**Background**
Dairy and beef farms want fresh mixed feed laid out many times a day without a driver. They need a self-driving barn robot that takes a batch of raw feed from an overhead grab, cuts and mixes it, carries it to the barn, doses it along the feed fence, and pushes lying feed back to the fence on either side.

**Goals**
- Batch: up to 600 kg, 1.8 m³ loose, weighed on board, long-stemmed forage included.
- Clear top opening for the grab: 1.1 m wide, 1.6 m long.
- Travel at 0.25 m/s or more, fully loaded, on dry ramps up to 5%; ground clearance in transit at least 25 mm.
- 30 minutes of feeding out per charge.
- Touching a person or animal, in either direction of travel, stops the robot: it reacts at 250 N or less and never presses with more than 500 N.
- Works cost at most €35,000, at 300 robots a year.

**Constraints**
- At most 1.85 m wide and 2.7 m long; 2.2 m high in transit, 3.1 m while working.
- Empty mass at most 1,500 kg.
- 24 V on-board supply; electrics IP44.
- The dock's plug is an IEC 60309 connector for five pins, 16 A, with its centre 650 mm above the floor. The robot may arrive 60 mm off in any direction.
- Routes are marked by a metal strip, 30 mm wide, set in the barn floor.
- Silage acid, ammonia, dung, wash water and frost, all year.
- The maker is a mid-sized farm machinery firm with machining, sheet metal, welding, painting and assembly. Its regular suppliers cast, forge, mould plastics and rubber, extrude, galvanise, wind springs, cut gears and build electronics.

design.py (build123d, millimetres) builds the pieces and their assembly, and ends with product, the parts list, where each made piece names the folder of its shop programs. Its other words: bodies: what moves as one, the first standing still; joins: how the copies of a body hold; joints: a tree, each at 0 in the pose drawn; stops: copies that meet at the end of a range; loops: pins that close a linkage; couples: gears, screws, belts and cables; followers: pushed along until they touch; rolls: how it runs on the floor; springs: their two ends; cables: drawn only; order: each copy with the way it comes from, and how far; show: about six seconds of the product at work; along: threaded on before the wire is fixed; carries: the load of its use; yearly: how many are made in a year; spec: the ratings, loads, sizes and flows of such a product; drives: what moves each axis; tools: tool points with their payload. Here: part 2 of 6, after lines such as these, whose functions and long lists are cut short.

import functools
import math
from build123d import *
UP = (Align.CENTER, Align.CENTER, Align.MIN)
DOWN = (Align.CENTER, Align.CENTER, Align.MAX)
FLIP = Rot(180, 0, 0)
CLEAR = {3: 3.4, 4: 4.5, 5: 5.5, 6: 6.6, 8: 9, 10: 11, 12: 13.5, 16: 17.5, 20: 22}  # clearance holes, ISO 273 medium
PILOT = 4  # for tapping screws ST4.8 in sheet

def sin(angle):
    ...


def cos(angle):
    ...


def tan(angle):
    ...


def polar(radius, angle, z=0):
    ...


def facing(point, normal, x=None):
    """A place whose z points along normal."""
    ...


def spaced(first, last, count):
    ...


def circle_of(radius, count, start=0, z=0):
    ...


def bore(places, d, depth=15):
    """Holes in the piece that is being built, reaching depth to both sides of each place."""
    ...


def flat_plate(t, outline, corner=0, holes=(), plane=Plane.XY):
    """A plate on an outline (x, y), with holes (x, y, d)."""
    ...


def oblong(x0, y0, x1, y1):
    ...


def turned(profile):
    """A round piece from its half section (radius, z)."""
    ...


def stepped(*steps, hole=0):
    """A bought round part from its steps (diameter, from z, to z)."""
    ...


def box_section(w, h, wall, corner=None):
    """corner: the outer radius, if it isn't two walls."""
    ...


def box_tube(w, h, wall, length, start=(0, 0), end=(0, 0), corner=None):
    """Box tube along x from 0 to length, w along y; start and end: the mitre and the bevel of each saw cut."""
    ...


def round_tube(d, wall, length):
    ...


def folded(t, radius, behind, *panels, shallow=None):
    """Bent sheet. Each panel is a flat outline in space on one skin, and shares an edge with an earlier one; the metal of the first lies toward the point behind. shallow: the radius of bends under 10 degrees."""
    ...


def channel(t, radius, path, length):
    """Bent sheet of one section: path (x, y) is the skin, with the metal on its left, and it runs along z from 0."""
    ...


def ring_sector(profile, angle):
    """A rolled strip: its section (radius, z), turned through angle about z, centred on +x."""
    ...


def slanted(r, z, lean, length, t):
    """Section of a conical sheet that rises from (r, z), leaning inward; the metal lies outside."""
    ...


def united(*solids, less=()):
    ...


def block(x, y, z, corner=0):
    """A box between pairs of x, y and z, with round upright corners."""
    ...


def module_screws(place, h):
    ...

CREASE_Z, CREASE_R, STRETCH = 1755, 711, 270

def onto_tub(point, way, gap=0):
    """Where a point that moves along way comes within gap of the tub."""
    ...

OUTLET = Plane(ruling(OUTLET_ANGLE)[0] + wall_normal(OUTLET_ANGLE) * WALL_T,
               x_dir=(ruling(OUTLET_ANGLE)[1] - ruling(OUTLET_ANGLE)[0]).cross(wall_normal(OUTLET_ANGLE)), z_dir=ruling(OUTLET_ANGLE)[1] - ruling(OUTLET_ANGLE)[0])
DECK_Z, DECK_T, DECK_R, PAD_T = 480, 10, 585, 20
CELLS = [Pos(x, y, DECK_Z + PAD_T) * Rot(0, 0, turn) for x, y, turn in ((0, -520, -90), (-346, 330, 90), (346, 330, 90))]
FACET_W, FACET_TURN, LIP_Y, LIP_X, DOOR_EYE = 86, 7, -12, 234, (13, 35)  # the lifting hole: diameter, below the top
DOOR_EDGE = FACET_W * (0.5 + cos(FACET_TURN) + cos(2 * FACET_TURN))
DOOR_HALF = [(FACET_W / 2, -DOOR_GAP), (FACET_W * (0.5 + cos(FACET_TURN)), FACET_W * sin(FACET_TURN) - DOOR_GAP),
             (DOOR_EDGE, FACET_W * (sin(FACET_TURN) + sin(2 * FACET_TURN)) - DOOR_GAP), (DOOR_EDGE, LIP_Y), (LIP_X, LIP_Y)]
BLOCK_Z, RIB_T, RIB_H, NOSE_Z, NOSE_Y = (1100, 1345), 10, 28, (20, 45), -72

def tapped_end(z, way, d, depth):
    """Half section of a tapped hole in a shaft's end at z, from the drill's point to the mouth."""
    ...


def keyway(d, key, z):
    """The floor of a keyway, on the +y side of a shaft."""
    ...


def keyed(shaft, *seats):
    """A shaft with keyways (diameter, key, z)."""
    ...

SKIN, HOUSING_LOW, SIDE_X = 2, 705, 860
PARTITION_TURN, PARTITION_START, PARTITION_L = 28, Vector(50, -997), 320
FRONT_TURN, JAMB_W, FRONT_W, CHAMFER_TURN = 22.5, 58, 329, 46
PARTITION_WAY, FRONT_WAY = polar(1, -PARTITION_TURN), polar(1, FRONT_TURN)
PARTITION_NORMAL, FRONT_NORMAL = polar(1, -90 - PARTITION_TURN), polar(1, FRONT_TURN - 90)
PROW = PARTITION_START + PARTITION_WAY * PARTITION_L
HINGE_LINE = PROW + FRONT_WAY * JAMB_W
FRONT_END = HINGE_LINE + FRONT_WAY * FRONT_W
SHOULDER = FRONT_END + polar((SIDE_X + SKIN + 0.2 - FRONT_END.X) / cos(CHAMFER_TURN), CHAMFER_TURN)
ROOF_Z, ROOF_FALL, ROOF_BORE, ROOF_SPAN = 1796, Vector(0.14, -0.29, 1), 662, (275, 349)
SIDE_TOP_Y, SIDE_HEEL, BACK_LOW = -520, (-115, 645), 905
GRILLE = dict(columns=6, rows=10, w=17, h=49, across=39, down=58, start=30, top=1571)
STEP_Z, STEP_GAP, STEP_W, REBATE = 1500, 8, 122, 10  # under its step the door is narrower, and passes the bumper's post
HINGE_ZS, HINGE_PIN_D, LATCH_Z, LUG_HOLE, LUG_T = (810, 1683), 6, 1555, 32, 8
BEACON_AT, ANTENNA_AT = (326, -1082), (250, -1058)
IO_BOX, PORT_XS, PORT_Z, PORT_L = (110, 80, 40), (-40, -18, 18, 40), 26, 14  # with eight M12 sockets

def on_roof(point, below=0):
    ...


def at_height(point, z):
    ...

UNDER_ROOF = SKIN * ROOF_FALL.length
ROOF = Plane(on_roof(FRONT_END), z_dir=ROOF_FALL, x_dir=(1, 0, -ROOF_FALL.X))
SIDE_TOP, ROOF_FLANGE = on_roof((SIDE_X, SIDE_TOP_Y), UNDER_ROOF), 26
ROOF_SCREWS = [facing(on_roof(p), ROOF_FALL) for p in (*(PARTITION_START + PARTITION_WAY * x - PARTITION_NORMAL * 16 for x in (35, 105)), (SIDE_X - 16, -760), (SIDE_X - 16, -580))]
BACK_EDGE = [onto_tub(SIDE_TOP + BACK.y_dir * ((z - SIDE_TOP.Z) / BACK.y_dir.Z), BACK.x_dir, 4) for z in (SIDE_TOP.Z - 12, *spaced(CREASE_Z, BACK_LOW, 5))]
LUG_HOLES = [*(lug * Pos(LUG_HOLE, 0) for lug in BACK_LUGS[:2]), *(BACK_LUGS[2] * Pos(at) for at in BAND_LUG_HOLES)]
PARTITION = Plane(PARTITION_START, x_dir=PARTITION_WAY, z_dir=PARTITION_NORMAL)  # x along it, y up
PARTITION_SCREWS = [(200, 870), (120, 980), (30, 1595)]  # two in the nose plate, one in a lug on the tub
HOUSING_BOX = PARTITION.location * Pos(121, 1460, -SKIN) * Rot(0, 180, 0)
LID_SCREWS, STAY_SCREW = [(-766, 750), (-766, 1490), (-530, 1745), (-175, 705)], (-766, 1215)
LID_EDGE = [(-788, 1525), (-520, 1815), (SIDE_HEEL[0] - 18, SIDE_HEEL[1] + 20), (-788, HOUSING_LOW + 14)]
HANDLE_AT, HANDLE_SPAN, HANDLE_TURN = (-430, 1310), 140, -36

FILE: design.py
def make_partition():
    """The housing's wall toward the red cover, with the jamb of the maintenance door."""
    start, jamb_end, tab = PARTITION_START, HINGE_LINE - FRONT_WAY * 1.5, PARTITION_START + (0, 62)
    along = lambda x, z: PARTITION.from_local_coords((x, z))
    top = lambda p: on_roof(p, UNDER_ROOF)
    wall = folded(SKIN, SKIN, (500, -800, 1200),
                  [at_height(PROW, HOUSING_LOW), top(PROW), top(start), at_height(start, 1790), along(6, 1770), along(6, 1500), along(90, 1000), along(105, 830), along(180, HOUSING_LOW)],
                  [at_height(PROW, HOUSING_LOW), top(PROW), top(jamb_end), at_height(jamb_end, HOUSING_LOW)],
                  [at_height(start, 1790), top(start), top(tab), at_height(tab, 1875), at_height(start + (0, 22), 1790)],
                  [top(start + PARTITION_WAY * x - PARTITION_NORMAL * y) for x, y in oblong(18, 0, 122, ROOF_FLANGE)])
    with BuildPart() as partition:
        add(wall)
        bore([PARTITION.location * Pos(x, z) for x, z in PARTITION_SCREWS], CLEAR[8])
        bore([*ROOF_SCREWS[:2], *module_screws(HOUSING_BOX, IO_BOX[1])], PILOT, 8)
    return partition.part


def make_maintenance_door():
    hinge, step, lap = HINGE_LINE + FRONT_WAY * 1.5, FRONT_END + polar(STEP_W, CHAMFER_TURN), SHOULDER + (0, 30)
    panel = lambda a, b, *foot: [*(at_height(point, z) for point, z in foot), on_roof(b, 5), on_roof(a, 5)]
    leaf = folded(SKIN, 8 * SKIN, (500, -800, 1200), panel(hinge, FRONT_END, (hinge, HOUSING_LOW), (FRONT_END, HOUSING_LOW)),
                  panel(FRONT_END, SHOULDER, (FRONT_END, HOUSING_LOW), (step, HOUSING_LOW), (step, STEP_Z), (SHOULDER, STEP_Z)), panel(SHOULDER, lap, (SHOULDER, STEP_Z), (lap, STEP_Z)))
    g = GRILLE
    with BuildPart() as door:
        add(leaf)
        with BuildSketch(Plane(HINGE_LINE, x_dir=FRONT_WAY, z_dir=FRONT_NORMAL)), Locations((g["start"] + g["w"] / 2, g["top"] - g["h"] / 2)):
            with GridLocations(g["across"], g["down"], g["columns"], g["rows"], align=(Align.MIN, Align.MAX)):
                RectangleRounded(g["w"], g["h"], 3)
        extrude(amount=-SKIN, mode=Mode.SUBTRACT)
        bore([LATCH], CLEAR[5])
    return door.part


def on_side(y, z, proud=0):
    return facing((SIDE_X + proud, y, z), (1, 0, 0), (0, 1, 0))


LATCH = on_side(SHOULDER.Y + 20, LATCH_Z, SKIN + 0.2)


def make_housing_side():
    front, knee = SHOULDER.Y + 9, SIDE_TOP + (Vector(SIDE_X, *SIDE_HEEL) - SIDE_TOP) * ((SIDE_TOP.Z - BACK_LOW) / (SIDE_TOP.Z - SIDE_HEEL[1]))
    jamb, ledge = FRONT_END + polar(STEP_W - REBATE, CHAMFER_TURN) + polar(SKIN + 0.2, CHAMFER_TURN + 90), STEP_Z - STEP_GAP
    corner = jamb + polar((SIDE_X - jamb.X) / cos(CHAMFER_TURN), CHAMFER_TURN)
    frame = folded(SKIN, SKIN, (500, -800, 1200),
                   [at_height(corner, HOUSING_LOW), at_height(corner, ledge), (SIDE_X, front, ledge), on_roof((SIDE_X, front), UNDER_ROOF), SIDE_TOP, (SIDE_X, *SIDE_HEEL)],
                   [at_height(corner, HOUSING_LOW), at_height(corner, ledge), at_height(jamb, ledge), at_height(jamb, HOUSING_LOW)],
                   [knee, SIDE_TOP, *BACK_EDGE],
                   [on_roof(p, UNDER_ROOF) for p in oblong(SIDE_X, front + 30, SIDE_X - ROOF_FLANGE, SIDE_TOP_Y - 30)])
    with BuildPart() as side:
        add(frame)
        with BuildSketch(Plane.YZ.offset(SIDE_X)) as opening:
            Polygon((-745, 775), (-180, 735), (-505, 1715), (-735, 1465), align=None)
            fillet(opening.vertices(), 20)
        extrude(amount=-SKIN, mode=Mode.SUBTRACT)
        bore(ROOF_SCREWS[2:], PILOT, 8)
        bore([LATCH, *(on_side(y, z) for y, z in (*LID_SCREWS, STAY_SCREW))], CLEAR[5], 8)
        bore(LUG_HOLES, CLEAR[8])
    return side.part


HINGES = [facing(at_height(HINGE_LINE, z), FRONT_NORMAL, FRONT_WAY) for z in HINGE_ZS]
HANDLE = on_side(*HANDLE_AT, SKIN) * Rot(0, 0, HANDLE_TURN)
HANDLE_FEET = [HANDLE * Pos(side * HANDLE_SPAN / 2, 0) for side in (-1, 1)]


def make_inspection_cover():
    edge = [Vector(SIDE_X + SKIN, y, z) for y, z in LID_EDGE]
    lid = folded(SKIN, SKIN, (0, 0, 1200), edge, [edge[2], edge[3], edge[3] + (16, 0, -24), edge[2] + (16, 0, -24)])
    with BuildPart() as cover:
        add(lid)
        bore([on_side(y, z) for y, z in (*LID_SCREWS, STAY_SCREW)], CLEAR[5])
        bore(HANDLE_FEET, CLEAR[6])
    return cover.part


def make_roof():
    """It slopes up to the rim's height, and runs on level from there."""
    flat = lambda p: tuple(ROOF.to_local_coords(on_roof(p)))[:2]
    by_rim = lambda a: polar(ROOF_BORE, a) - (0, STRETCH)
    ridge, fold = on_roof((SHOULDER.X, SIDE_TOP_Y)), 320
    for _ in range(20):
        fold -= (on_roof(by_rim(fold)).Z - ridge.Z) / 2
    level_top = Plane.XY.offset(ridge.Z)
    sheet = folded(SKIN, 4 * SKIN, (500, -800, 1200), [on_roof(p) for p in (by_rim(ROOF_SPAN[0]), PARTITION_START, PROW, FRONT_END, SHOULDER, ridge, by_rim(fold))],
                   [ridge, on_roof(by_rim(fold)), at_height(by_rim(ROOF_SPAN[1]), ridge.Z)])
    slide = lambda x, y: OUTLET.from_local_coords((x, y, 0))
    through_roof = lambda p: p + OUTLET.z_dir * ((ROOF.origin - p).dot(ROOF.z_dir) / OUTLET.z_dir.dot(ROOF.z_dir))
    half = [(DOOR_HALF[0][0], 0), (DOOR_HALF[1][0], 11), (DOOR_EDGE + 5, 33), (DOOR_EDGE + 5, -7), (LIP_X + 5, -7), (LIP_X + 5, -20), (DOOR_EDGE - 8, -20), (DOOR_EDGE - 8, 15),
            (DOOR_HALF[1][0], -3), (DOOR_HALF[0][0], -14), (24, -14), (24, NOSE_Y - 6)]
    with BuildPart() as roof:
        add(sheet)
        for plane, angles, where in ((ROOF, (ROOF_SPAN[0] - 2, fold), flat), (level_top, (fold, ROOF_SPAN[1] + 2), lambda p: (p.X, p.Y))):
            with BuildSketch(plane):
                with BuildLine():
                    bow = ThreePointArc(*(where(by_rim(a)) for a in spaced(*angles, 3)))
                    Polyline(bow @ 1, where(Vector(0, -STRETCH)), bow @ 0)
                make_face()
            extrude(amount=2 * SKIN, both=True, mode=Mode.SUBTRACT)
        with BuildSketch(ROOF):
            add(Face(Wire.make_polygon([flat(through_roof(slide(x, y))) for x, y in half + [(-x, y) for x, y in half[::-1]]])))
        extrude(amount=2 * SKIN, both=True, mode=Mode.SUBTRACT)
        bore([facing(on_roof(at), ROOF_FALL) for at in (BEACON_AT, ANTENNA_AT)], 22.5)
        bore(ROOF_SCREWS, CLEAR[5])
    return roof.part


# Counter knife cover: the low red box on the left
KNIFE_BOX_X, KNIFE_BOX_Y, KNIFE_BOX_Z, KNIFE_BOX_TOP = 840, (-150, 420), (600, 845), 890


def make_knife_cover():
    (front, back), (low, eaves), x = KNIFE_BOX_Y, KNIFE_BOX_Z, KNIFE_BOX_X
    slope = Vector(-180, 0, KNIFE_BOX_TOP - eaves)
    inner = [onto_tub((x, y, eaves), slope, 5) for y in spaced(back - 4, front + 110, 6)]
    heel = [onto_tub((x, back, z), (-1, 0, 0), 5) for z in (eaves - 6, low + 20)]
    box = folded(SKIN, SKIN, (0, 0, 700),
                 [(x, front + 55, low), (x, back - 130, low), (x, back - 130, low + 30), (x, back, low + 30), (x, back, eaves), (x, front, eaves)],
                 [(x, front, eaves), (x, back - 4, eaves), *inner],
                 [(x, back, low + 30), (x, back, eaves - 6), heel[0], at_height(heel[1], low + 30) + (4, 0)])
    with BuildPart() as cover:
        add(box)
        bore(KNIFE_COVER_SCREWS, CLEAR[5])
    return cover.part


KNIFE_COVER_SCREWS = [facing((KNIFE_BOX_X, y, 700), (1, 0, 0)) for y in (-20, 250)]

# Red cover and its door: double-walled rotational mouldings, drawn with their mould's pull along -y
AT_COVER = Rot(0, 0, -PARTITION_TURN)
MOULD_WALL, RIM_ROUND, COVER_T, COVER_LOW, COVER_SHOULDER, COVER_TOP, COVER_BACK = 4.5, 9, 26, 553, (1590, 1522), 1735, -430
CORNER_AT, CORNER_R, BOW_R, BOW_TURN, COLLAR_R, COLLAR_Z = Vector(-570, -905), 150, 2760, 16, 750, 1750
LEAF_TURN, LEAF_T, LEAF_X, LEAF_TOP, LEAF_GAP = 8, 26, (-142, 276), (1481, 1400), (18, 10, (26, 14))
COVER_END, COVER_SLANT, COVER_LEG, COVER_ARCH, COVER_BULK = 788, ((788, 1520), (500, COVER_TOP)), 366, 855, 20
BADGE_AT, BADGE_SIZE, BADGE_DEEP = (3, 1320), (270, 162), 7
FRONT_SCREW, SIDE_SCREW, EDGE_SCREWS, BOSS_D = (-98, 892), (-680, 600), ((546, 1667), (748, 925)), 30
POCKET_R, POCKET_HIGH, COVER_GRIPS, COVER_PLAY_HOLE, SEAT_GAP = 21, 22, (20, 20, 20, 36), 20, 0.15
PANEL_WINDOW, LOCK_WINDOW = (142, 1124, 278, 1322), (230, 688, 286, 748)
PANEL_STEP, QUARTER_DEEP = (210, 1262), 10  # the window's upper right quarter is only sunk
BOW_AT = CORNER_AT + polar(BOW_R - CORNER_R, 90 - BOW_TURN)
LEAF = Plane(CORNER_AT + polar(CORNER_R, 270 - LEAF_TURN), x_dir=polar(1, -LEAF_TURN), z_dir=polar(1, 270 - LEAF_TURN))  # the door's flat face: x along it, y up
PULL = Plane((0, 0, 0), x_dir=PARTITION_WAY, z_dir=PARTITION_NORMAL)


def cover_reach(angle):
    """From the centre of the tub's front bow to the cover's upright face."""
    way, centre = polar(1, angle), Vector(0, -STRETCH)
    to_circle = lambda at, r: (at - centre).dot(way) + math.sqrt(max(r**2 - (at - centre).cross(way).length ** 2, 0))
    bearing = lambda p: math.degrees(math.atan2(p.Y - centre.Y, p.X)) % 360
    if angle < bearing(CORNER_AT + polar(CORNER_R, 180)):
        return (CORNER_AT.X - CORNER_R) / way.X
    return to_circle(CORNER_AT, CORNER_R) if angle < bearing(CORNER_AT + polar(CORNER_R, 270 - BOW_TURN)) else to_circle(BOW_AT, BOW_R)


@functools.cache
def cover_wall(outer, inner):
    """The cover's skin between two depths under its surface, untrimmed: upright, then over a round shoulder to the tub."""
    sections = []
    for angle, shoulder in zip(spaced(180, 306, 64), spaced(*COVER_SHOULDER, 64)):
        reach, curves = cover_reach(angle), []
        skew = (cover_reach(angle + 0.1) - cover_reach(angle - 0.1)) / math.radians(0.2) / reach
        slope = (reach - COLLAR_R) / (COLLAR_Z - shoulder)
        point = lambda r, z: polar(r, angle, z) - (0, STRETCH, 0)
        for depth in (outer, min(inner, COVER_T)):
            upright, foot, head = reach - depth * math.hypot(1, skew), reach - depth * math.hypot(1, skew, slope), COLLAR_R - depth * math.hypot(1, slope * 0.9)
            knee = shoulder - depth * slope / (math.hypot(1, skew) + math.hypot(1, skew, slope))
            sloping = lambda z: point(foot + (head - foot) * (z - shoulder) / (COLLAR_Z - shoulder), z)
            blend = 1 - 0.03 * depth if depth < COVER_T / 2 else 1 + 0.03 * (COVER_T - depth)
            curves.append([point(upright, COVER_LOW - 60), point(upright, knee - 16 * blend), point(upright, knee), sloping(knee + 12 * blend), sloping(COLLAR_Z + 30)])
        bulk = COVER_BULK * (1 - cos(180 * max(min((angle - 222) / 24, (290 - angle) / 16, 1), 0))) / 2  # the front is thicker than the side
        curves[1][:4] = [p - polar(bulk, angle) for p in curves[1][:4]]
        if inner > COVER_T:
            curves[1] = [point(reach - inner, p.Z) for p in curves[0]]
        edges = [e for c in curves for e in (Edge.make_line(*c[:2]), Edge.make_bezier(*c[1:4]), Edge.make_line(*c[3:]))]
        sections.append(Wire(edges + [Edge.make_line(curves[0][k], curves[1][k]) for k in (0, 4)]))
    return Solid.make_loft(sections)


def leaf_outline(left, right, top):
    """Corners of the door as seen along the pull, widened by a gap at each side."""
    slope = (LEAF_TOP[1] - LEAF_TOP[0]) / (LEAF_X[1] - LEAF_X[0])
    return [(x, LEAF_TOP[0] + slope * (x - LEAF_X[0]) + gap) for x, gap in zip((LEAF_X[0] - left, LEAF_X[1] + right), top)]


def along_pull(corners, radii, inset):
    """A prism along the pull, on an outline with rounded corners that is shrunk by inset."""
    with BuildPart() as prism:
        with BuildSketch(PULL.offset(500)) as outline:
            add(Face(Wire.make_polygon(corners)))
            for corner, radius in zip(corners, radii):
                fillet(outline.vertices().sort_by_distance(corner)[0], radius)
            if inset:
                offset(amount=-inset)
        extrude(amount=900, dir=PULL.z_dir)
    return prism.part


def on_bow(x, z, deep=0):
    """The cover's front face at x, and a plane that lies deep under it."""
    normal = Vector(x - BOW_AT.X, -math.sqrt(BOW_R**2 - (x - BOW_AT.X) ** 2)) / BOW_R
    return Plane(BOW_AT + normal * (BOW_R - deep) + (0, 0, z), x_dir=(-normal.Y, normal.X, 0), z_dir=normal)


def cover_recesses(grown):
    """The bevel round the door, and the oval field."""
    (_, _), (x, z) = leaf_outline(*LEAF_GAP)
    corner = PULL.from_local_coords((x, z, 0))
    corner += PULL.z_dir * ((LEAF.origin - corner).dot(LEAF.z_dir) / PULL.z_dir.dot(LEAF.z_dir))
    with BuildPart() as bevel:
        for high in (-20, 45):
            wide = high + 4 + grown * math.sqrt(2)
            with BuildSketch(Plane(corner, x_dir=LEAF.x_dir, z_dir=LEAF.z_dir).offset(high)) as section:
                Polygon((-380, -920), (wide - 50, -920), (wide, -720), (wide, wide), (-380, wide + 72), align=None)
                fillet(section.vertices().sort_by_distance((wide, wide))[0], 45 + wide)
        loft(ruled=True)
    with BuildPart() as field:
        for high in (-grown, 12):
            with BuildSketch(on_bow(*BADGE_AT, BADGE_DEEP).offset(high)):
                Ellipse(*(size / 2 + high * tan(70) + grown / cos(70) for size in BADGE_SIZE))
        loft(ruled=True)
    return bevel.part, field.part


def rounded_rims(blank, inset):
    with BuildPart() as body:
        add(blank)
        normals = {}
        for face in body.faces():
            for edge in face.edges():
                normals.setdefault(edge, []).append(face.normal_at(edge @ 0.5))
        fillet([edge for edge, pair in normals.items() if pair[0].get_angle(pair[-1]) > 30], RIM_ROUND - 0.96 * inset)
    return body.part


def cover_form(inset):
    """The cover as a solid, or the hollow that lies inset under its skin."""
    left, right = leaf_outline(*LEAF_GAP)
    corners = [(-520, COVER_LOW), (left[0], COVER_LOW), left, right, (right[0], COVER_LOW), (COVER_LEG, COVER_LOW), (COVER_LEG, COVER_ARCH), (COVER_END, COVER_ARCH), *COVER_SLANT, (-520, COVER_TOP)]
    wall, outline, recesses = cover_wall(inset, COVER_T - inset), along_pull(corners, (25, 35, 30, 50, 30, 30, 20, 30, 40, 60, 25), inset), cover_recesses(inset)
    with BuildPart() as blank:
        add(wall)
        add(outline, mode=Mode.INTERSECT)
        split(bisect_by=Plane.XZ.offset(inset - COVER_BACK))
    return united(rounded_rims(blank.part, inset), less=[*recesses, *cover_pockets(inset)])


def on_inner_skin(x, z, edge):
    """Where the cover's back lies behind (x, z), seen along the pull; the place faces outward, and its x points to the edge."""
    point, normal = min(cover_wall(0, COVER_T).find_intersection_points(Axis(PULL.from_local_coords((x, z)), PULL.z_dir)), key=lambda hit: hit[0].dot(PULL.z_dir))
    way = PULL.from_local_coords(edge)
    return facing(point, -normal, way - normal * way.dot(normal))


# Each screw lies in a pocket that is open to the edge. It clamps a large washer on a steel sleeve, in a jig-drilled hole that lets the moulding grow and shrink by 4 mm
EDGE_SEATS = [on_inner_skin(*at, edge) * Pos(0, 0, -SEAT_GAP) for at, edge in zip(EDGE_SCREWS, (polar(1, 55), (1, 0)))]
COVER_SEATS = [*EDGE_SEATS, facing((CORNER_AT.X - CORNER_R + COVER_T + SEAT_GAP, *SIDE_SCREW), (-1, 0, 0), (0, 0, -1)), on_bow(*FRONT_SCREW, COVER_T + COVER_BULK + SEAT_GAP).location * Rot(0, 0, -90)]
POCKETS, POCKET_RAMPS = [seat * Pos(0, 0, grip) for seat, grip in zip(COVER_SEATS, COVER_GRIPS)], (50, 45, 66, 45)  # the ramps let the mould leave
POCKET_EDGES = (0, 0, SIDE_SCREW[1] - COVER_LOW, FRONT_SCREW[1] - COVER_ARCH)  # where a pocket meets the edge squarely, its lip is bevelled
COVER_HOLES = [([seat * Pos(0, 0, grip / 2) for seat, grip in zip(COVER_SEATS, COVER_GRIPS)], COVER_PLAY_HOLE, 24)]


def cover_pockets(grown):
    pockets = []
    for floor, ramp, edge in zip(POCKETS, POCKET_RAMPS, POCKET_EDGES):
        wide = lambda high: POCKET_R + high * tan(ramp) + grown / cos(ramp)
        with BuildPart() as pocket:
            for high in (-grown, POCKET_HIGH):
                with BuildSketch(Plane(floor).offset(high)):
                    SlotCenterPoint((35, 0), (0, 0), 2 * wide(high))
            loft(ruled=True)
        pockets.append(pocket.part)
        if edge:
            with BuildPart() as bevel:
                for x, drop in ((-9, -2), (4, 8), (30, -2)):
                    with BuildSketch(Plane(floor * Plane.YZ.offset(edge + x - grown / 3).location)):
                        Polygon(*[(side * wide(high + drop * (high > 0)), high - drop * (high <= 0)) for side, high in ((-1, -grown), (1, -grown), (1, POCKET_HIGH), (-1, POCKET_HIGH))], align=None)
                loft(ruled=True)
            pockets.append(bevel.part)
    return pockets


def moulded_shell(form, holes):
    solid, hollow = form(0), form(MOULD_WALL)
    with BuildPart() as shell:
        add(AT_COVER.inverse() * solid)
        add(AT_COVER.inverse() * hollow, mode=Mode.SUBTRACT)
        for places, d, depth in holes:
            bore([AT_COVER.inverse() * place for place in places], d, depth)
    return shell.part


def make_red_cover():
    return moulded_shell(cover_form, COVER_HOLES)


def cover_boss(seat):
    """A tapped post on the partition, square to the cover."""
    with BuildPart() as boss:
        Cylinder(BOSS_D / 2, 120, align=DOWN)
        Hole(4)
        split(bisect_by=Plane(seat.inverse() * PARTITION.location))
    return boss.part


def make_upper_boss():
    return cover_boss(EDGE_SEATS[0])


def make_lower_boss():
    return cover_boss(EDGE_SEATS[1])


def leaf_wall(outer, inner):
    with BuildPart() as wall:
        with BuildSketch(Plane.XY.offset(COVER_LOW - 60)):
            with BuildLine():
                ends = []
                for depth in (outer, inner):
                    start, end = (CORNER_AT + polar(CORNER_R - depth, a) for a in (180, 270 - LEAF_TURN))
                    CenterArc(CORNER_AT, CORNER_R - depth, 180, 90 - LEAF_TURN)
                    ends.append((Line(start, start + (0, 200)) @ 1, Line(end, end + LEAF.x_dir * 500) @ 1))
                Line(ends[0][0], ends[1][0]), Line(ends[0][1], ends[1][1])
            make_face()
        extrude(amount=1100, dir=(0, 0, 1))
    return wall.part


def leaf_form(inset):
    (left, right), seen = leaf_outline(0, 0, (0, 0)), lambda x, z: tuple(PULL.to_local_coords(LEAF.from_local_coords((x, z, -LEAF_T / 2))))[:2]
    (x0, z0, x1, z1), (step_x, step_z) = PANEL_WINDOW, PANEL_STEP
    wall, outline = leaf_wall(inset, LEAF_T - inset), along_pull([(left[0], COVER_LOW), (right[0], COVER_LOW), right, left], (30, 25, 44, 30), inset)
    windows = [along_pull([seen(*p) for p in corners], [16] * 6, -inset) for corners in ([(x0, z0), (x1, z0), (x1, step_z), (step_x, step_z), (step_x, z1), (x0, z1)], oblong(*LOCK_WINDOW))]
    with BuildPart() as blank:
        add(wall)
        add(outline, mode=Mode.INTERSECT)
        add(windows, mode=Mode.SUBTRACT)
    with BuildPart() as quarter:
        for high in (-inset, QUARTER_DEEP + 4):
            wide = high + inset * math.sqrt(2)
            with BuildSketch(LEAF.offset(high - QUARTER_DEEP)), Locations(((step_x + x1) / 2 - 14, (step_z + z1) / 2 - 14)):
                RectangleRounded(x1 - step_x + 24 + 2 * wide, z1 - step_z + 24 + 2 * wide, 12 + wide)
        loft(ruled=True)
    return united(rounded_rims(blank.part, inset), less=[quarter.part])


def make_red_door():
    return moulded_shell(leaf_form, LEAF_HOLES)


# Bumper: a galvanised surround that slides back against soft springs, with a tall aluminium hoop
RAIL = (30, 50, 2)
HOOP_TUBE, HOOP_X, HOOP_Y, HOOP_Z, HOOP_BOLT_ZS = 30, 263, -1377, (420, 1830), (490, 693, 820)

# A push on the hoop's top puts up to 280 N m on a post at its upper bolt and 300 N m on an upright at its lower one
HOOP_SECTION, HOOP_CORNER, UPRIGHT_SECTION, UPRIGHT_CORNER = (HOOP_TUBE, HOOP_TUBE, 4), 2, (HOOP_TUBE, HOOP_TUBE, 3), 5
UPRIGHT_Y, UPRIGHT_Z = HOOP_Y + HOOP_TUBE, (425, 712)
LOW_RAIL_Z, RING_RAIL_Z, HIGH_RAIL_Z = 450, 510, 657
SURROUND_R, SURROUND_START, SURROUND_TURN, SURROUND_END, LEFT_RAIL_X, LEFT_KNEE_Y, LEFT_END_Y = 750, -920, 148, 60, 860, -58, 420
RIGHT_SWEEP, LEFT_SWEEP, LEFT_FRONT_L, RETURN_END = 22, 25, 685, -860
POST_D, POST_WALL, POST_TOP, RIGHT_POST_Y = 33.7, 2, 1448, -1107
TONGUE, TONGUE_END = (50, 30, 2), -885
PLUG_HOLE, RIGHT_PLUG, LEFT_PLUG = 25, 295, 470
RAIL_ROOT = HOOP_X + HOOP_TUBE / 2
RIGHT_FRONT_L = (SURROUND_R + RAIL[0] / 2 - RAIL_ROOT) / cos(RIGHT_SWEEP)
RETURN_START = UPRIGHT_Y + 2 + (SURROUND_R - RAIL_ROOT) * tan(RIGHT_SWEEP) + RAIL[0] / 2 / cos(RIGHT_SWEEP)
LEFT_POST_Y = UPRIGHT_Y + 2 + (LEFT_RAIL_X - RAIL_ROOT) * tan(LEFT_SWEEP)
RAMP_START = LEFT_POST_Y + RAIL[0] / 2 / cos(LEFT_SWEEP)
RAMP_Z = HIGH_RAIL_Z - 1.5
RAMP_FALL = math.degrees(math.atan2(RAMP_Z - RING_RAIL_Z, LEFT_KNEE_Y - RAMP_START))
RAMP_L = (LEFT_KNEE_Y - RAMP_START) / cos(RAMP_FALL)
RAMP_MITRE = math.degrees(math.atan(tan(LEFT_SWEEP) / cos(RAMP_FALL)))
STRIP_SPAN, STRIP_T, STRIP_HOLES = (150, RAMP_L - 10), 8, spaced(230, 890, 4)
AT_RIGHT_FRONT = Pos(-RAIL_ROOT, UPRIGHT_Y + 2, LOW_RAIL_Z) * Rot(0, 0, 180 - RIGHT_SWEEP)
AT_LEFT_FRONT = Pos(RAIL_ROOT, UPRIGHT_Y + 2, HIGH_RAIL_Z) * Rot(0, 0, LEFT_SWEEP)
AT_RAMP = Pos(LEFT_RAIL_X, RAMP_START, RAMP_Z) * Rot(0, 0, 90) * Rot(0, RAMP_FALL, 0)
RAIL_SCREWS = [facing((590, -RAIL[0] / 2, side * 14), (0, -1, 0)) for side in (-1, 1)]
UPRIGHT_TURN = Rot(0, -90, 0)  # a tube's x becomes z
HOOP_POSTS = [Pos(-HOOP_X, HOOP_Y, HOOP_Z[0]) * UPRIGHT_TURN, Pos(HOOP_X, HOOP_Y, HOOP_Z[0]) * Rot(0, 0, 180) * UPRIGHT_TURN]
HOOP_L = HOOP_Z[1] - HOOP_TUBE / 2 - HOOP_Z[0]
BRACE_T, BRACE_Z = 4, (790, 815, 853)
SENSOR_ZS, SENSOR_SCREW_PITCH = (975, 1030), 24  # right and left; the posts are drilled for both heights
VENT, VENT_IN = 11, 25  # for galvanising: the hole, and its distance from an end that is welded shut; each post drains into its rail
HEAD_WAY, HOOP_SLEEVE = 10.5, 8  # screw heads pass one wall of their tube, and bolts through tubes have crush sleeves
LEAD_AT = (-18, 23)  # where a sensor's lead runs up beside its post
CABLE_TIES = [Pos(side * HOOP_X, HOOP_Y, z) * Rot(0, 90 - side * 90, 0) for side, z in ((-1, 857), (1, 884), (1, 1140))]
RAIL_VENT = (VENT, (0, 0, -RAIL[1] / 2), [VENT_IN])
POST_SENSOR_HOLES = [z + side * SENSOR_SCREW_PITCH / 2 for z in SENSOR_ZS for side in (-1, 1)]


def drilled_tube(tube, *rows):
    """A tube along x with rows of holes (diameter, axis, places along x) through both walls, or through one if the axis is scaled to it."""
    with BuildPart() as drilled:
        add(tube)
        for d, axis, xs in rows:
            wall = Vector(axis).length > 1
            bore([facing(Vector(x, 0, 0) + Vector(axis) * wall, axis) for x in xs], d, 5 if wall else 40)
    return drilled.part


def vented(tube, high, length):
    """A tube that is welded shut at both ends lets the zinc in and out underneath."""
    return drilled_tube(tube, (VENT, (0, 0, -high / 2), [VENT_IN, length - VENT_IN]))


def make_hoop_post():
    sensors = [z - HOOP_Z[0] for z in POST_SENSOR_HOLES]
    return drilled_tube(box_tube(*HOOP_SECTION, HOOP_L, end=(0, 45), corner=HOOP_CORNER), (HOOP_SLEEVE + 0.2, (0, 1, 0), [z - HOOP_Z[0] for z in HOOP_BOLT_ZS]), (CLEAR[5], (0, 0, 15), sensors), (HEAD_WAY, (0, 0, -15), sensors))


def make_hoop_bar():
    return box_tube(*HOOP_SECTION, 2 * HOOP_X, (0, -45), (0, 45), HOOP_CORNER)


def make_hoop_brace():
    low, mid, top = BRACE_Z
    half = [(RAIL_ROOT, top), (RAIL_ROOT, low), (HOOP_X - 35, low), (HOOP_X - 75, mid - 8)]
    return flat_plate(BRACE_T, half + [(-x, z) for x, z in half[::-1]], 4, [(side * x, HOOP_BOLT_ZS[2], d) for x, d in ((HOOP_X, CLEAR[6]), (HOOP_X - 24, CLEAR[5])) for side in (-1, 1)], Plane.XZ)


def make_upright():
    tube = box_tube(*UPRIGHT_SECTION, UPRIGHT_Z[1] - UPRIGHT_Z[0], corner=UPRIGHT_CORNER)
    return drilled_tube(tube, (HOOP_SLEEVE + 0.2, (0, 1, 0), [z - UPRIGHT_Z[0] for z in HOOP_BOLT_ZS[:2]]), (18, (0, 0, -15), [90, 243]))


def make_cross_rail():
    return vented(box_tube(*RAIL, 2 * HOOP_X - HOOP_TUBE), RAIL[1], 2 * HOOP_X - HOOP_TUBE)


def make_tongue():
    length = TONGUE_END - UPRIGHT_Y - RAIL[0] / 2
    return drilled_tube(box_tube(*TONGUE, length), (REED_HOLE, (0, 0, TONGUE[1] / 2), [length - FRONT_REED_IN]), (VENT, (0, 0, -TONGUE[1] / 2), [VENT_IN]))


def make_right_front_rail():
    return drilled_tube(box_tube(*RAIL, RIGHT_FRONT_L, (-RIGHT_SWEEP, 0), (-RIGHT_SWEEP, 0)), (PLUG_HOLE, (0, 15, 0), [RIGHT_PLUG]), RAIL_VENT)


def make_left_front_rail():
    tube = drilled_tube(box_tube(*RAIL, LEFT_FRONT_L, (LEFT_SWEEP, 0)), (PLUG_HOLE, (0, -15, 0), [LEFT_PLUG]), RAIL_VENT,
                        (VENT, (0, 0, RAIL[1] / 2), [(LEFT_RAIL_X - RAIL_ROOT) / cos(LEFT_SWEEP)]))
    with BuildPart() as rail:
        add(tube)
        bore(RAIL_SCREWS, PILOT, 5)
    return rail.part


def make_return_rail():
    return drilled_tube(box_tube(*RAIL, RETURN_END - RETURN_START, (RIGHT_SWEEP, 0)), (VENT, (0, 0, RAIL[1] / 2), [RIGHT_POST_Y - RETURN_START]))


def make_rail_link():
    return flat_plate(5, oblong(SURROUND_START - 30, LOW_RAIL_Z - 18, RETURN_END - 6, RING_RAIL_Z + 18), 8, plane=Plane.YZ)


def make_surround():
    section = box_section(*RAIL)
    with BuildPart() as rail:
        with BuildLine():
            Line((-SURROUND_R, SURROUND_START), (-SURROUND_R, 0))
            bow = CenterArc((0, 0), SURROUND_R, 180, -SURROUND_TURN)
            Line(bow @ 1, bow @ 1 + (bow % 1) * SURROUND_END)
        with BuildSketch(Plane.XZ.offset(-SURROUND_START)), Locations((-SURROUND_R, 0)):
            add(section)
        sweep()
    return rail.part


def make_ramp_rail():
    return drilled_tube(box_tube(*RAIL, RAMP_L, (-RAMP_MITRE, -RAMP_FALL), (0, -RAMP_FALL / 2)), (PILOT, (0, -15, 0), STRIP_HOLES), RAIL_VENT)


def make_left_rail():
    return box_tube(*RAIL, LEFT_END_Y - LEFT_KNEE_Y, (0, RAMP_FALL / 2))


def make_rubbing_strip():
    return flat_plate(STRIP_T, oblong(STRIP_SPAN[0], -RAIL[1] / 2, STRIP_SPAN[1], RAIL[1] / 2), 4, [(x, 0, CLEAR[5]) for x in STRIP_HOLES], Plane.XZ.offset(RAIL[0] / 2))


def make_right_post():
    return round_tube(POST_D, POST_WALL, POST_TOP - LOW_RAIL_Z - RAIL[1] / 2)


def make_left_post():
    return round_tube(POST_D, POST_WALL, POST_TOP - HIGH_RAIL_Z - RAIL[1] / 2)


def make_corner_guard():
    _, right, _, back = CORNER_PLATE
    x, y = right - TAB_PLATE_T, back + 3
    return channel(TAB_PLATE_T, 40, [(x, y - 105), (x, y), (x - 90, y)], 55)


def make_side_guard():
    """It hangs under the left rail, with a shallow arch."""
    top, front, back = RING_RAIL_Z - RAIL[1] / 2, -135, 255
    outline = [(front, top), (back, top), (back, top - 40), (back - 40, top - 40), (back - 105, top - 22), (front + 105, top - 22), (front + 40, top - 40), (front, top - 40)]
    return flat_plate(TAB_PLATE_T, outline, 4, plane=Plane.YZ.offset(LEFT_RAIL_X + 5))


def make_cable_tie():
    half, (x, y) = HOOP_TUBE / 2, LEAD_AT
    with BuildPart() as tie:
        with BuildSketch(Plane.XY.offset(-2.4)):
            loop = Polygon((half, -half), (half, half), (x - 2.4, y + 3.2), (x - 2.4, y - 1), (-half, -half), align=None, mode=Mode.PRIVATE)
            add(offset(loop, 1.3, mode=Mode.PRIVATE))
            with Locations((half + 3.5, -4)):
                Rectangle(5.6, 8)
            add(loop, mode=Mode.SUBTRACT)
        extrude(amount=4.8)
    return tie.part


# Ultrasonic sensor hoods: x points outward from the hoop post, y along the vehicle
HOOD_W, HOOD_T, HOOD_SLOPE, HOLDER_T = 62, 1.5, 28, 3
HOOD_SIDE = [(0, 32), (0, -48), (14, -56), (106, -44), (118, -30)]
HOOD_RIDGE = Vector(34, 0, 104)
HOOD_SCREWS = [(24, -36), (94, -30)]
HOODS = [Pos(-RAIL_ROOT, HOOP_Y, SENSOR_ZS[0]) * Rot(0, 0, 180), Pos(RAIL_ROOT, HOOP_Y, SENSOR_ZS[1])]


def make_sensor_hood():
    down, under = Vector(cos(HOOD_SLOPE), 0, -sin(HOOD_SLOPE)), Vector(-sin(HOOD_SLOPE), 0, -cos(HOOD_SLOPE))
    ridge = [HOOD_RIDGE, HOOD_RIDGE + down * 104]
    eaves = [p + under * 34 for p in ridge]
    side = lambda y: [p + (0, y, 0) for p in (ridge[1], ridge[0], eaves[0], *(Vector(x, 0, z) for x, z in HOOD_SIDE), eaves[1])]
    shell = folded(HOOD_T, 24, (60, 0, 0), [p + (0, y, 0) for p, y in zip(ridge + ridge[::-1], (-HOOD_W / 2, -HOOD_W / 2, HOOD_W / 2, HOOD_W / 2))], side(-HOOD_W / 2), side(HOOD_W / 2))
    with BuildPart() as hood:
        add(shell)
        bore([facing((x, 0, z), (0, 1, 0)) for x, z in HOOD_SCREWS], CLEAR[5], HOOD_W)
    return hood.part


def make_sensor_holder():
    y, heel, toe = HOOD_W / 2 - HOOD_T, Vector(0, 0, -52), Vector(104, 0, -42)
    at = lambda share, across, rise=0: heel + (toe - heel) * share + (0, across, rise)
    cheeks = [[at(0.1, side * y), at(1, side * y), at(1, side * y, 22), at(0.1, side * y, 24)] for side in (-1, 1)]
    shell = folded(HOLDER_T, HOLDER_T, (60, 0, 0), [at(0, -y), at(0, y), at(1, y), at(1, -y)], [at(0, -20), at(0, 20), at(0, 20, 76), at(0, -20, 76)], *cheeks)
    with BuildPart() as holder:
        add(shell)
        bore([facing((x, 0, z), (0, 1, 0)) for x, z in HOOD_SCREWS], CLEAR[5], HOOD_W)
        bore([facing((0, 0, side * SENSOR_SCREW_PITCH / 2), (1, 0, 0)) for side in (-1, 1)], CLEAR[5])
    return holder.part


# Charge funnel: four leaning plates round the inlet; drawn with the mouth toward +z
FUNNEL_Z, FUNNEL_Y, FUNNEL_MOUTH, FUNNEL_THROAT, FUNNEL_DEEP, FUNNEL_T = 650, -1030, 260, 104, 158, 2
AT_FUNNEL = facing((0, FUNNEL_Y, FUNNEL_Z), (0, -1, 0), (1, 0, 0))
FUNNEL_SLANT = math.hypot(FUNNEL_DEEP, (FUNNEL_MOUTH - FUNNEL_THROAT) / 2)
FUNNEL_SIDES = [AT_FUNNEL * Rot(0, 0, turn) * Pos(0, -FUNNEL_THROAT / 2, FUNNEL_T + 0.9) * Rot(90 + math.degrees(math.acos(FUNNEL_DEEP / FUNNEL_SLANT)), 0, 0) for turn in (0, 90, 180, 270)]
INLET_PITCH, INLET_HOLE = 60, 58
INLET_SHROUD, INLET_PIN_CIRCLE = (56.1, 48.8), 26.5  # IEC 60309-2, five pins, 16 A: the shroud outside and inside


def make_funnel_side():
    return flat_plate(FUNNEL_T, [(-FUNNEL_THROAT / 2, 0), (FUNNEL_THROAT / 2, 0), (FUNNEL_MOUTH / 2, FUNNEL_SLANT), (-FUNNEL_MOUTH / 2, FUNNEL_SLANT)], 0, [(side * 28, 97, 5) for side in (-1, 1)])


def make_funnel_back():
    half = FUNNEL_THROAT / 2 + 8
    return flat_plate(FUNNEL_T, oblong(-half, -half, half, half), 5, [(0, 0, INLET_HOLE), *((x, y, CLEAR[5]) for x, y in oblong(*[-INLET_PITCH / 2] * 2, *[INLET_PITCH / 2] * 2))])


# Skirt: three bolted cone segments, a hem and a rubber floor strip; its heights are those of the lifted skirt
SKIRT_R, SKIRT_T, SKIRT_LEAN, SKIRT_SLANT, SEGMENT = 745, 3, 16, 291, 119.9
HEM_Z, STRIP_Z, FLOOR_STRIP_T, BACKING_T, BOLT_Z = (133, 190), (41.5, 188), 8, 8, 158
STRIP_RESET = 12  # slots in the floor strip let it down as it wears
HEM_BOLTS, SEGMENT_START = (-58.5, -43, -26, -8.5, 8.5, 26, 43, 58.5), 308
SKIRT_SECTION = slanted(SKIRT_R - SKIRT_T, HEM_Z[1], SKIRT_LEAN, SKIRT_SLANT, SKIRT_T)
RING_Z, RING_D, RING_WALL, TAB_T, TAB_UP, TAB_ANGLES = 415, 33.7, 2.6, 8, 30, (-40, 0, 40)
RING_ALONG = (RING_Z - HEM_Z[1] + (TAB_T + RING_D / 2) * sin(SKIRT_LEAN)) / cos(SKIRT_LEAN)
TAB_PLACE = facing((SKIRT_R - SKIRT_T - RING_ALONG * sin(SKIRT_LEAN), 0, HEM_Z[1] + RING_ALONG * cos(SKIRT_LEAN)), (cos(SKIRT_LEAN), 0, sin(SKIRT_LEAN)), (0, 1, 0))
RING_R = (TAB_PLACE * Pos(0, 0, -TAB_T - RING_D / 2 - 0.15)).position.X
SEGMENT_TURNS = [Rot(0, 0, SEGMENT_START + 120 * i) for i in range(3)]


def radial(radius, angles, z=BOLT_Z):
    return [facing(polar(radius, a, z), polar(1, a), (0, 0, 1)) for a in angles]


def skirt_strip(outer, t, heights, angles, d):
    strip = ring_sector(oblong(outer - t, heights[0], outer, heights[1]), SEGMENT)
    with BuildPart() as drilled:
        add(strip)
        bore(radial(outer, angles), d)
    return drilled.part


def make_skirt_segment():
    cone = ring_sector(SKIRT_SECTION, SEGMENT)
    with BuildPart() as segment:
        add(cone)
        bore([Rot(0, 0, a) * TAB_PLACE * Pos(0, TAB_UP) for a in TAB_ANGLES], CLEAR[8])
    return segment.part


def make_skirt_hem():
    return skirt_strip(SKIRT_R, SKIRT_T, HEM_Z, HEM_BOLTS, CLEAR[8])


def make_floor_strip():
    outer = SKIRT_R - SKIRT_T
    blank = ring_sector(oblong(outer - FLOOR_STRIP_T, STRIP_Z[0], outer, STRIP_Z[1]), SEGMENT)
    with BuildPart() as strip:
        add(blank)
        with BuildSketch(*map(Plane, radial(outer, HEM_BOLTS, BOLT_Z + STRIP_RESET / 2))):
            SlotCenterToCenter(STRIP_RESET, CLEAR[8])
        extrude(amount=2 * FLOOR_STRIP_T, both=True, mode=Mode.SUBTRACT)
    return strip.part


def make_backing_strip():
    """Bridges the joint of two segments."""
    return skirt_strip(SKIRT_R - SKIRT_T - FLOOR_STRIP_T, BACKING_T, (BOLT_Z - 17, BOLT_Z + 18), BACKING_BOLTS, 8)


BACKING_TURN = 34.5
BACKING_BOLTS = sorted((a - BACKING_TURN + 60) % 120 - 60 for a in HEM_BOLTS)

# Hubs of the wheels and of the auger: z = 0 is the flange's seat, the spindle turns in two taper roller bearings set by a slotted nut
WHEEL_HUB = dict(d=40, bore=80, width=19.75, cone=18, cup=16, backs=(10, 42), plate=12, spigot=96, barrel=104, flange=(160, 12), bolts=(66, 10), seal=(50, 8), nut=(58, 9, 1.5), end=(35, 85), seat=58, screw=12,
                 end_key=(10, 8, 5, 56), seat_key=(12, 8, 5, 50), bearing=dict(roller=9.4, count=17, angle=13.856, lean=11.992, apex=-131.026, reach=144.387, corner=1.5))  # 30208, KM8
AUGER_HUB = dict(d=60, bore=110, width=23.75, cone=22, cup=19, backs=(6, 75), plate=20, spigot=130, barrel=138, flange=(210, 16), bolts=(87, 12), seal=(70, 13), nut=(80, 11, 2), end=(50, 110), seat=100, screw=16,
                 end_key=(14, 9, 5.5, 100), seat_key=(18, 11, 7, 90), bearing=dict(roller=11.8, count=19, angle=14.931, lean=13.126, apex=-170.172, reach=187.151, corner=2))  # 30212, KM12
for hub in (WHEEL_HUB, AUGER_HUB):
    hub["low"], hub["high"] = hub["backs"][0] - hub["width"], hub["backs"][1] + hub["width"]  # the backs of the two inner rings
    hub["top"] = round(hub["high"] + 2 + hub["seal"][1])
    hub["collar"], hub["thread"] = hub["top"] + 4, hub["low"] - hub["nut"][1] - 3
    hub["keys"] = [(hub["end"][0], hub["end_key"], hub["thread"] - hub["end"][1] / 2 - 2), (hub["d"], hub["seat_key"], hub["collar"] + hub["seat"] / 2)]
    hub["screws"] = circle_of(hub["bolts"][0], 6, 0, hub["flange"][1])


CUP_GRIP, CONE_GRIP, HUB_PLAY = 0.04, 0.024, 0.05  # on the diameter: P7, m6 and f7
SEAL_LEAD = (2, 4)  # depth and length of the lead-in, 27 degrees, over which the seal goes on last


def housing_profile(hub, stock=0):
    """stock: what the lathe leaves on the seats for grinding."""
    r, low, top, (inner, outer) = hub["bore"] / 2, -hub["plate"] + 1, hub["top"], hub["backs"]
    spigot, barrel, flange, high, seat = hub["spigot"] / 2 - 0.2, hub["barrel"] / 2, hub["flange"][0] / 2, hub["flange"][1], r - CUP_GRIP / 2 - stock
    return [(r + 1, low), (spigot - 1, low), (spigot, low + 1), (spigot, 0), (flange, 0), (flange, high), (barrel, high), (barrel, top - 1), (barrel - 1, top), (r + 1, top),
            (seat, top - 1 - stock), (seat, outer), (r - 4, outer), (r - 4, inner), (seat, inner), (seat, low + 1 + stock)]


def make_hub_housing(hub):
    body = turned(housing_profile(hub))
    with BuildPart() as housing:
        add(body)
        bore(hub["screws"], CLEAR[hub["bolts"][1]], 20)
    return housing.part


def spindle_profile(hub, stock=0):
    r, end, collar, pitch = hub["d"] / 2, hub["end"][0] / 2, hub["seal"][0] / 2 + stock, hub["nut"][2]
    foot, tip, relief, seat, nose = hub["thread"] - hub["end"][1], hub["collar"] + hub["seat"], hub["low"] - 1, r + CONE_GRIP / 2 + stock, r - HUB_PLAY / 2 + stock
    return [(0, foot), (end - 1, foot), (end, foot + 1), (end, hub["thread"]), (r - pitch, hub["thread"]), (r, hub["thread"] + pitch), (r, relief), (r - pitch, relief), (r - pitch, relief + 4), (seat, relief + 4),
            (seat, hub["high"]), (collar, hub["high"]), (collar, hub["collar"] - SEAL_LEAD[1] - 2 * stock), (collar - stock - SEAL_LEAD[0], hub["collar"]), (nose, hub["collar"]), (nose, tip - 1 - stock), (r - 1, tip),
            *tapped_end(tip, 1, hub["screw"], 3 * hub["screw"])[::-1]]


def make_spindle(hub):
    return keyed(turned(spindle_profile(hub)), *hub["keys"])


def make_bearing_cup(hub):
    """Its back stands on z = 0."""
    bearing = hub["bearing"]
    raceway = lambda z: 0.04 + (z - bearing["apex"]) * tan(bearing["angle"])
    with BuildPart() as ring:
        Cylinder(hub["bore"] / 2, hub["cup"], align=UP)
        fillet(ring.edges().filter_by(GeomType.CIRCLE).sort_by(Axis.Z)[0], 1.5)
        Cone(raceway(0), raceway(hub["cup"]), hub["cup"], align=UP, mode=Mode.SUBTRACT)
    return ring.part


@functools.cache
def bearing_cone(d, outside, width, cone, roller, count, angle, lean, apex, reach, corner):
    taper, long, low, high = angle - lean, 0.68 * cone, width - 0.87 * cone, width - 0.19 * cone
    r_low, r_high = ((z - apex) * tan(lean - taper) + 0.05 for z in (low, high))
    cage, flare, rib = (d + outside) / 4 + 0.2 * roller, 0.41 * cone * tan(lean), 0.12 * roller
    with BuildPart() as ring:
        with Locations((0, 0, (low + high) / 2)):
            Cone(cage - flare, cage + flare, 0.82 * cone)
            Cone(cage - flare - rib, cage + flare - rib, 0.82 * cone, mode=Mode.SUBTRACT)
        with Locations(*[Rot(0, 0, 360 * k / count) * Pos(0, 0, apex) * Rot(0, lean, 0) * Pos(0, 0, reach) for k in range(count)]):
            Cone((reach - long / 2) * tan(taper), (reach + long / 2) * tan(taper), long)
        with BuildSketch(Plane.XZ):
            Polygon((d / 2, width - cone), (r_low + rib, width - cone), (r_low + rib, low), (r_low, low), (r_high, high), (r_high + 0.35 * roller, high), (r_high + 0.35 * roller, width), (d / 2, width), align=None)
        revolve(axis=Axis.Z)
        fillet(ring.edges().filter_by(GeomType.CIRCLE).group_by(Axis.Z)[-1].sort_by(SortBy.RADIUS)[0], corner)
    return ring.part


def make_bearing_cone(hub):
    """The inner ring with its rollers and cage."""
    return bearing_cone(hub["d"], hub["bore"], hub["width"], hub["cone"], **hub["bearing"])


def make_shaft_seal(hub):
    (d, t), r = hub["seal"], hub["bore"] / 2
    return turned([(d / 2, 0), (d / 2 + 3, 0), (d / 2 + 3, t - 2), (r - 2, t - 2), (r - 2, 0), (r, 0), (r, t), (d / 2 + 1, t), (d / 2, t / 2)])


def make_slotted_nut(hub):
    outside, t, _ = hub["nut"]
    return united(stepped((outside, 0, t), hole=hub["d"]), less=[Rot(0, 0, a) * block((outside / 2 - 3, outside), (-3, 3), (0, t)) for a in (0, 90, 180, 270)])


def bearing_places(hub, places):
    return [place * end for place in places for end in (Pos(0, 0, hub["backs"][0]) * FLIP, Pos(0, 0, hub["backs"][1]))]


def key_places(seat, places):
    return [place * keyway(*seat).location for place in places]


# Chassis: a round deck on two side plates and a caster tower, which two cross tubes tie together, with a belly tray
AXLE_Y, WHEEL_D, TYRE_SPAN, RIM_BORE, WHEEL_HUB_L = 170, 400, (48, 148), 290, 60
FRAME_X, FRAME_T, FRAME_Y, FRAME_LOW = 340, 12, (-240, 440), 62
UNDER_DECK = DECK_Z - DECK_T
WHEELS = [facing((side * (FRAME_X + FRAME_T), AXLE_Y, WHEEL_D / 2), (side, 0, 0), (0, 1, 0)) for side in (1, -1)]
WHEEL_GEARS = [wheel * Pos(0, 0, -FRAME_T) * FLIP for wheel in WHEELS]
WHEEL_GEAR_DEEP = 115
CASTER_Y, CASTER_H, CASTER_WHEEL, CASTER_TRAIL, CASTER_BOLTS = -500, 305, (250, 80), 60, oblong(-70, -52.5, 70, 52.5)
TOWER_X, TOWER_T, TOWER_BASE_T, TOWER_Y = 95, 10, 12, (-570, -400)
TOWER_FOOT, WEB_END, CROSS_TUBE_Y, BEAM = CASTER_H + TOWER_BASE_T, -370, -435, (50, 40, 3)
CROSS_TUBE_L = FRAME_X - TOWER_X - TOWER_T
CROSS_TUBES = [Pos(x, CROSS_TUBE_Y, UNDER_DECK - BEAM[1] / 2) for x in (TOWER_X + TOWER_T, -FRAME_X)]
TRAY_T, TRAY_Y, TRAY_SCREW_YS, TRAY_SCREW_Z = 4, (-275, 520), (-190, -130, -50, 362), 98
TRAY_SIDE, TRAY_FRONT, TRAY_LIP = 114, 250, 90  # the front wall keeps off the caster's spray; converter and batteries come out over the low rear lip
TRAY_SHIM = (35, 3)  # side, thickness: the tray goes up with this clearance at each side, and is shimmed to the side plates as they are welded
TRAY_X, TRAY_TOP = FRAME_X - TRAY_SHIM[1], FRAME_LOW + TRAY_T
JACK_BLOCK, JACK_Z, JACK_THREAD = (40, 50), CASTER_H - 50, (-190, 150)
JACKS = [Pos(FRAME_X + FRAME_T + 20, 412, JACK_Z), Pos(-FRAME_X - FRAME_T - 20, -212, JACK_Z), Pos(245, -450, JACK_Z)]  # round the centre of gravity
BATTERY, BATTERY_AT, STRAP = (332, 190, 215), (198, -90), (30, 3, 25)
PAD_FREE, PAD_SET = 4, 3.2  # a rubber pad under each strap presses its battery down
STRAP_HALF, STRAP_H = BATTERY[1] / 2 + 3, BATTERY[2] + PAD_SET
BATTERIES = [Pos(side * BATTERY_AT[0], BATTERY_AT[1], TRAY_TOP) * Rot(0, 0, -90 * side) for side in (1, -1)]  # with their poles outboard, away from the skirt's carrier
TERMINALS = [(side * 115, 55) for side in (-1, 1)]  # plus, minus
STRAP_SCREWS = [place * Pos(0, side * (BATTERY[1] / 2 + 21), STRAP[1]) for place in BATTERIES for side in (-1, 1)]
CONVERTER, AT_CONVERTER, CONVERTER_BOLTS = (300, 340, 210), Pos(0, 340, TRAY_TOP), oblong(-120, -140, 120, 140)
# The strip sensors stand one behind the other with a face's width between them, and run on different frequencies. Each is set off to its own side, so that a centred strip 30 wide lies just under both
STRIP_SENSOR, SENSOR_FACE_Z, SENSOR_Y, SENSOR_ASIDE, SENSOR_BOLTS, SENSOR_PLUG = (80, 40), 32, -170, 25, [(-32.5, -32.5), (32.5, 32.5)], (12, 18)  # side, height; socket M12
SENSOR_TOP, SENSOR_WINDOW, SENSOR_RAISE, SENSOR_BRACKET = SENSOR_FACE_Z + STRIP_SENSOR[1], STRIP_SENSOR[0] + 40, 12, (71, 24)  # the bracket's half width and the height of its rims
STRIP_SENSORS = [Pos(side * SENSOR_ASIDE, SENSOR_Y + 2 * STRIP_SENSOR[0] * k, SENSOR_TOP) for k, side in enumerate((1, -1))]
SENSOR_SCREWS = [place * Pos(x, y, TRAY_T) for place in STRIP_SENSORS for x, y in SENSOR_BOLTS]
BRACKET_SCREWS = [facing((side * 40, TRAY_Y[0], 112), (0, -1, 0)) for side in (1, -1)]
SKID_HALF, SKID_Y, SKID_LOW = 100, (-280, -252, -218), SENSOR_FACE_Z - 3  # its nose, the foot of its ramp and its heel
SKID_SECTION = [(SKID_Y[0], FRAME_LOW), (SKID_Y[0], SKID_LOW + SKID_Y[1] - SKID_Y[0]), (SKID_Y[1], SKID_LOW), (SKID_Y[2], SKID_LOW), (SKID_Y[2], FRAME_LOW)]
SKID_SCREWS = [Pos(side * (SKID_HALF - 14), SKID_Y[1] + 7, TRAY_TOP) for side in (1, -1)]
POLE_H, POLE_FUSE, FUSE_ASIDE = 14, (26, 20), 38
PLUS_POLES, MINUS_POLES = ([place * Pos(x, y, BATTERY[2] + POLE_H) * Rot(0, 0, -90) for place in BATTERIES] for x, y in TERMINALS)
POLE_LUGS = [*MINUS_POLES, *(pole * Pos(0, FUSE_ASIDE, POLE_FUSE[1]) for pole in PLUS_POLES)]
DECK_WELL, DECK_WINDOW, DECK_WINDOWS = 330, 200, [Pos(side * 205, 335, DECK_Z) for side in (-1, 1)]
DECK_BOXES = [Pos(-450, 20, DECK_Z), Pos(330, -60, DECK_Z)]

# Skirt lift. The carrier is hinged in a yoke, which the actuator swings about a raked pin. In the middle its roller stands on a hump, and the skirt is level and clear of the floor all round.
# Swung to either side, the skirt comes down and leans until its rubber meets the floor 32 degrees to that side of the front. The roller then hangs 10 mm over the cam's low land:
# the skirt lies on the floor with 300 N of its own weight, follows it 13 mm down, and the floor turns it
PIVOT_Y, RAKE, SWING, LIFT_TILT, SKIRT_FLOAT = 440, 20, 3.3, 1.8, 0.75
PIN_D, SLEEVE_D, ARM_T, ARM_REACH, ARM_KNEES = 40, 65, 8, 630, ((-50, 30), (-568, -198))  # the knees of the arm's underside, in the pin's axes
SWING_BUSH, LIFT_BUSH, LIFT_SLEEVE = (40, 50, 25, 60, 5), (16, 22, 16, 28, 3), (32, 152.5)
PIN_PLAY, SWING_END_PLAY = 0.07, 1  # the journal is e8, as the bushes close when they are pressed in; both hinges have end play for their zinc and their welds
YOKE_Z = ARM_KNEES[0][1]
SLEEVE_Z = (YOKE_Z + ARM_T + SWING_BUSH[4] + SWING_END_PLAY, 133)
PIN_TOP = SLEEVE_Z[1] + SWING_BUSH[4] + 0.05
BEAM_Z, SPINE, EAR_X, EAR_T, REAMED_16 = 355, (80, BEAM[1], 4), 80, 10, 16.02
DRIVE_PIN_D, DRIVE_PIN_Y, DRIVE_SLOT = 25, -60, (32, 25.6)  # a pin on the carrier takes the feed's side load straight to the actuator
BEAM_TOP = BEAM_Z + BEAM[1] / 2
LIFT_Z = BEAM_TOP + LIFT_SLEEVE[0] / 2
AT_SWING = Pos(0, PIVOT_Y, LIFT_Z) * Rot(-RAKE, 0, 0)
AT_YOKE = AT_SWING * Rot(0, 0, SWING)
AT_SKIRT, SUNK_SKIRT = (AT_YOKE * Rot(RAKE + LIFT_TILT + sunk, 0, 0) * Pos(0, -PIVOT_Y, -LIFT_Z) for sunk in (0, SKIRT_FLOAT))
AT_LIFT = AT_YOKE * facing((0, 0, 0), (1, 0, 0), (0, 1, 0))
SLEEVE_IN_DECK = (DECK_Z - DECK_T / 2 - LIFT_Z) / cos(RAKE)
# The hoop lies on the lower flanks of three grooves, with play toward their roots and their upper flanks; each axle is set along a slot
GUIDE_WHEEL, GROOVE_FLANK, RING_PLAY, RING_LIFT, AXLE_D, AXLE_FOOT, AXLE_BORE = (120, 56, 76), 12, 3, 1.4, 15, 30, 10.5  # diameter, width, diameter in the groove
GROOVE_HALF = RING_D / 2 / cos(GROOVE_FLANK) + RING_LIFT / 2 - (RING_D / 2 + RING_PLAY) * tan(GROOVE_FLANK)
GUIDE_R, GUIDE_LEVEL = RING_R - RING_D / 2 - RING_PLAY - GUIDE_WHEEL[2] / 2, RING_Z + RING_LIFT / 2
GUIDE_WHEELS = [AT_SKIRT * Pos(polar(GUIDE_R, a, GUIDE_LEVEL)) * Rot(0, 0, along) for a, along in ((90, 90), (210, 180), (330, 0))]
AXLE_PLATE_T, AXLE_SLOT, TUBE_SHORT = 10, 12, 20
CROSS_Y, CROSS_HALF = -GUIDE_R / 2, GUIDE_R * cos(30) - TUBE_SHORT
BEARING_ZS, BEARING_SEAT, GUIDE_SPACER_H = (-11, 0), 34.9, 18  # two 6202 in each guide wheel, which a wide washer keeps on them
TRACK_ROLLER, TRACK_STUD, ROLLER_PLATE_T, TRACK_Z = (35, 18, 16), (15.5, 32.5), 16, 394  # KR35: its stud's thread runs between these
AT_TRACK, SUNK_TRACK = (skirt * facing((0, CROSS_Y - BEAM[0] / 2 - ROLLER_PLATE_T, TRACK_Z), (0, -1, 0)) for skirt in (AT_SKIRT, SUNK_SKIRT))
CAM_Y, CAM_T, CAM_RAMP = -343, 12, (2, 33)
CAM_LOW = (SUNK_TRACK * Pos(0, 0, TRACK_ROLLER[1])).position.Z - TRACK_ROLLER[0] / 2 - 0.02
CAM_TOP = TRACK_Z - TRACK_ROLLER[0] / 2
EYE_AT, SKIRT_ANCHOR_X = Vector(0, -ARM_REACH, ARM_KNEES[1][1] + ARM_T / 2), -312
SKIRT_ANCHOR, SKIRT_EYE = (AT_SWING * Pos(EYE_AT + (SKIRT_ANCHOR_X, 0))).position, (AT_YOKE * Pos(EYE_AT)).position


def make_deck():
    with BuildPart() as deck:
        with BuildSketch(Plane.XY.offset(UNDER_DECK)):
            Circle(DECK_R)
            Circle(DECK_WELL / 2, mode=Mode.SUBTRACT)
            with Locations((235, -328)):
                RectangleRounded(180, 150, 40, mode=Mode.SUBTRACT)
            with Locations(*[(pin.X, pin.Y + (DECK_Z - pin.Z) * tan(RAKE)) for pin in (SKIRT_ANCHOR, SKIRT_EYE)]):
                Circle(22, mode=Mode.SUBTRACT)  # for the actuator's bolts
            with Locations((0, PIVOT_Y + SLEEVE_IN_DECK * sin(RAKE))):
                SlotOverall(74, SLEEVE_D + 0.2, rotation=90, mode=Mode.SUBTRACT)
        extrude(amount=DECK_T)
        bore(DECK_WINDOWS, DECK_WINDOW)
        bore(CELLS, 12, 40)
        bore([screw for place in DECK_BOXES for screw in module_screws(place, IO_BOX[1])], 5)
    return deck.part


def make_side_plate():
    (front, back), hub = FRAME_Y, WHEEL_HUB
    holes = [(AXLE_Y, WHEEL_D / 2, hub["spigot"]), *((AXLE_Y + p.position.X, WHEEL_D / 2 + p.position.Y, CLEAR[10]) for p in hub["screws"]), *((y, TRAY_SCREW_Z, CLEAR[8]) for y in TRAY_SCREW_YS), (-90, 270, 190)]
    nose = CROSS_TUBE_Y - BEAM[0] / 2 - 4
    return flat_plate(FRAME_T, [(front, FRAME_LOW), (back, FRAME_LOW), (back, UNDER_DECK), (nose, UNDER_DECK), (nose, UNDER_DECK - BEAM[1] - 6), (front, UNDER_DECK - 75)], 0, holes, Plane.YZ)


def make_cross_tube():
    return vented(box_tube(*BEAM, CROSS_TUBE_L), BEAM[1], CROSS_TUBE_L)


def make_tower_web():
    """It stands under the front load cell."""
    return flat_plate(TOWER_T, oblong(TOWER_Y[0], TOWER_FOOT, WEB_END, UNDER_DECK), plane=Plane.YZ.offset(-TOWER_T / 2))
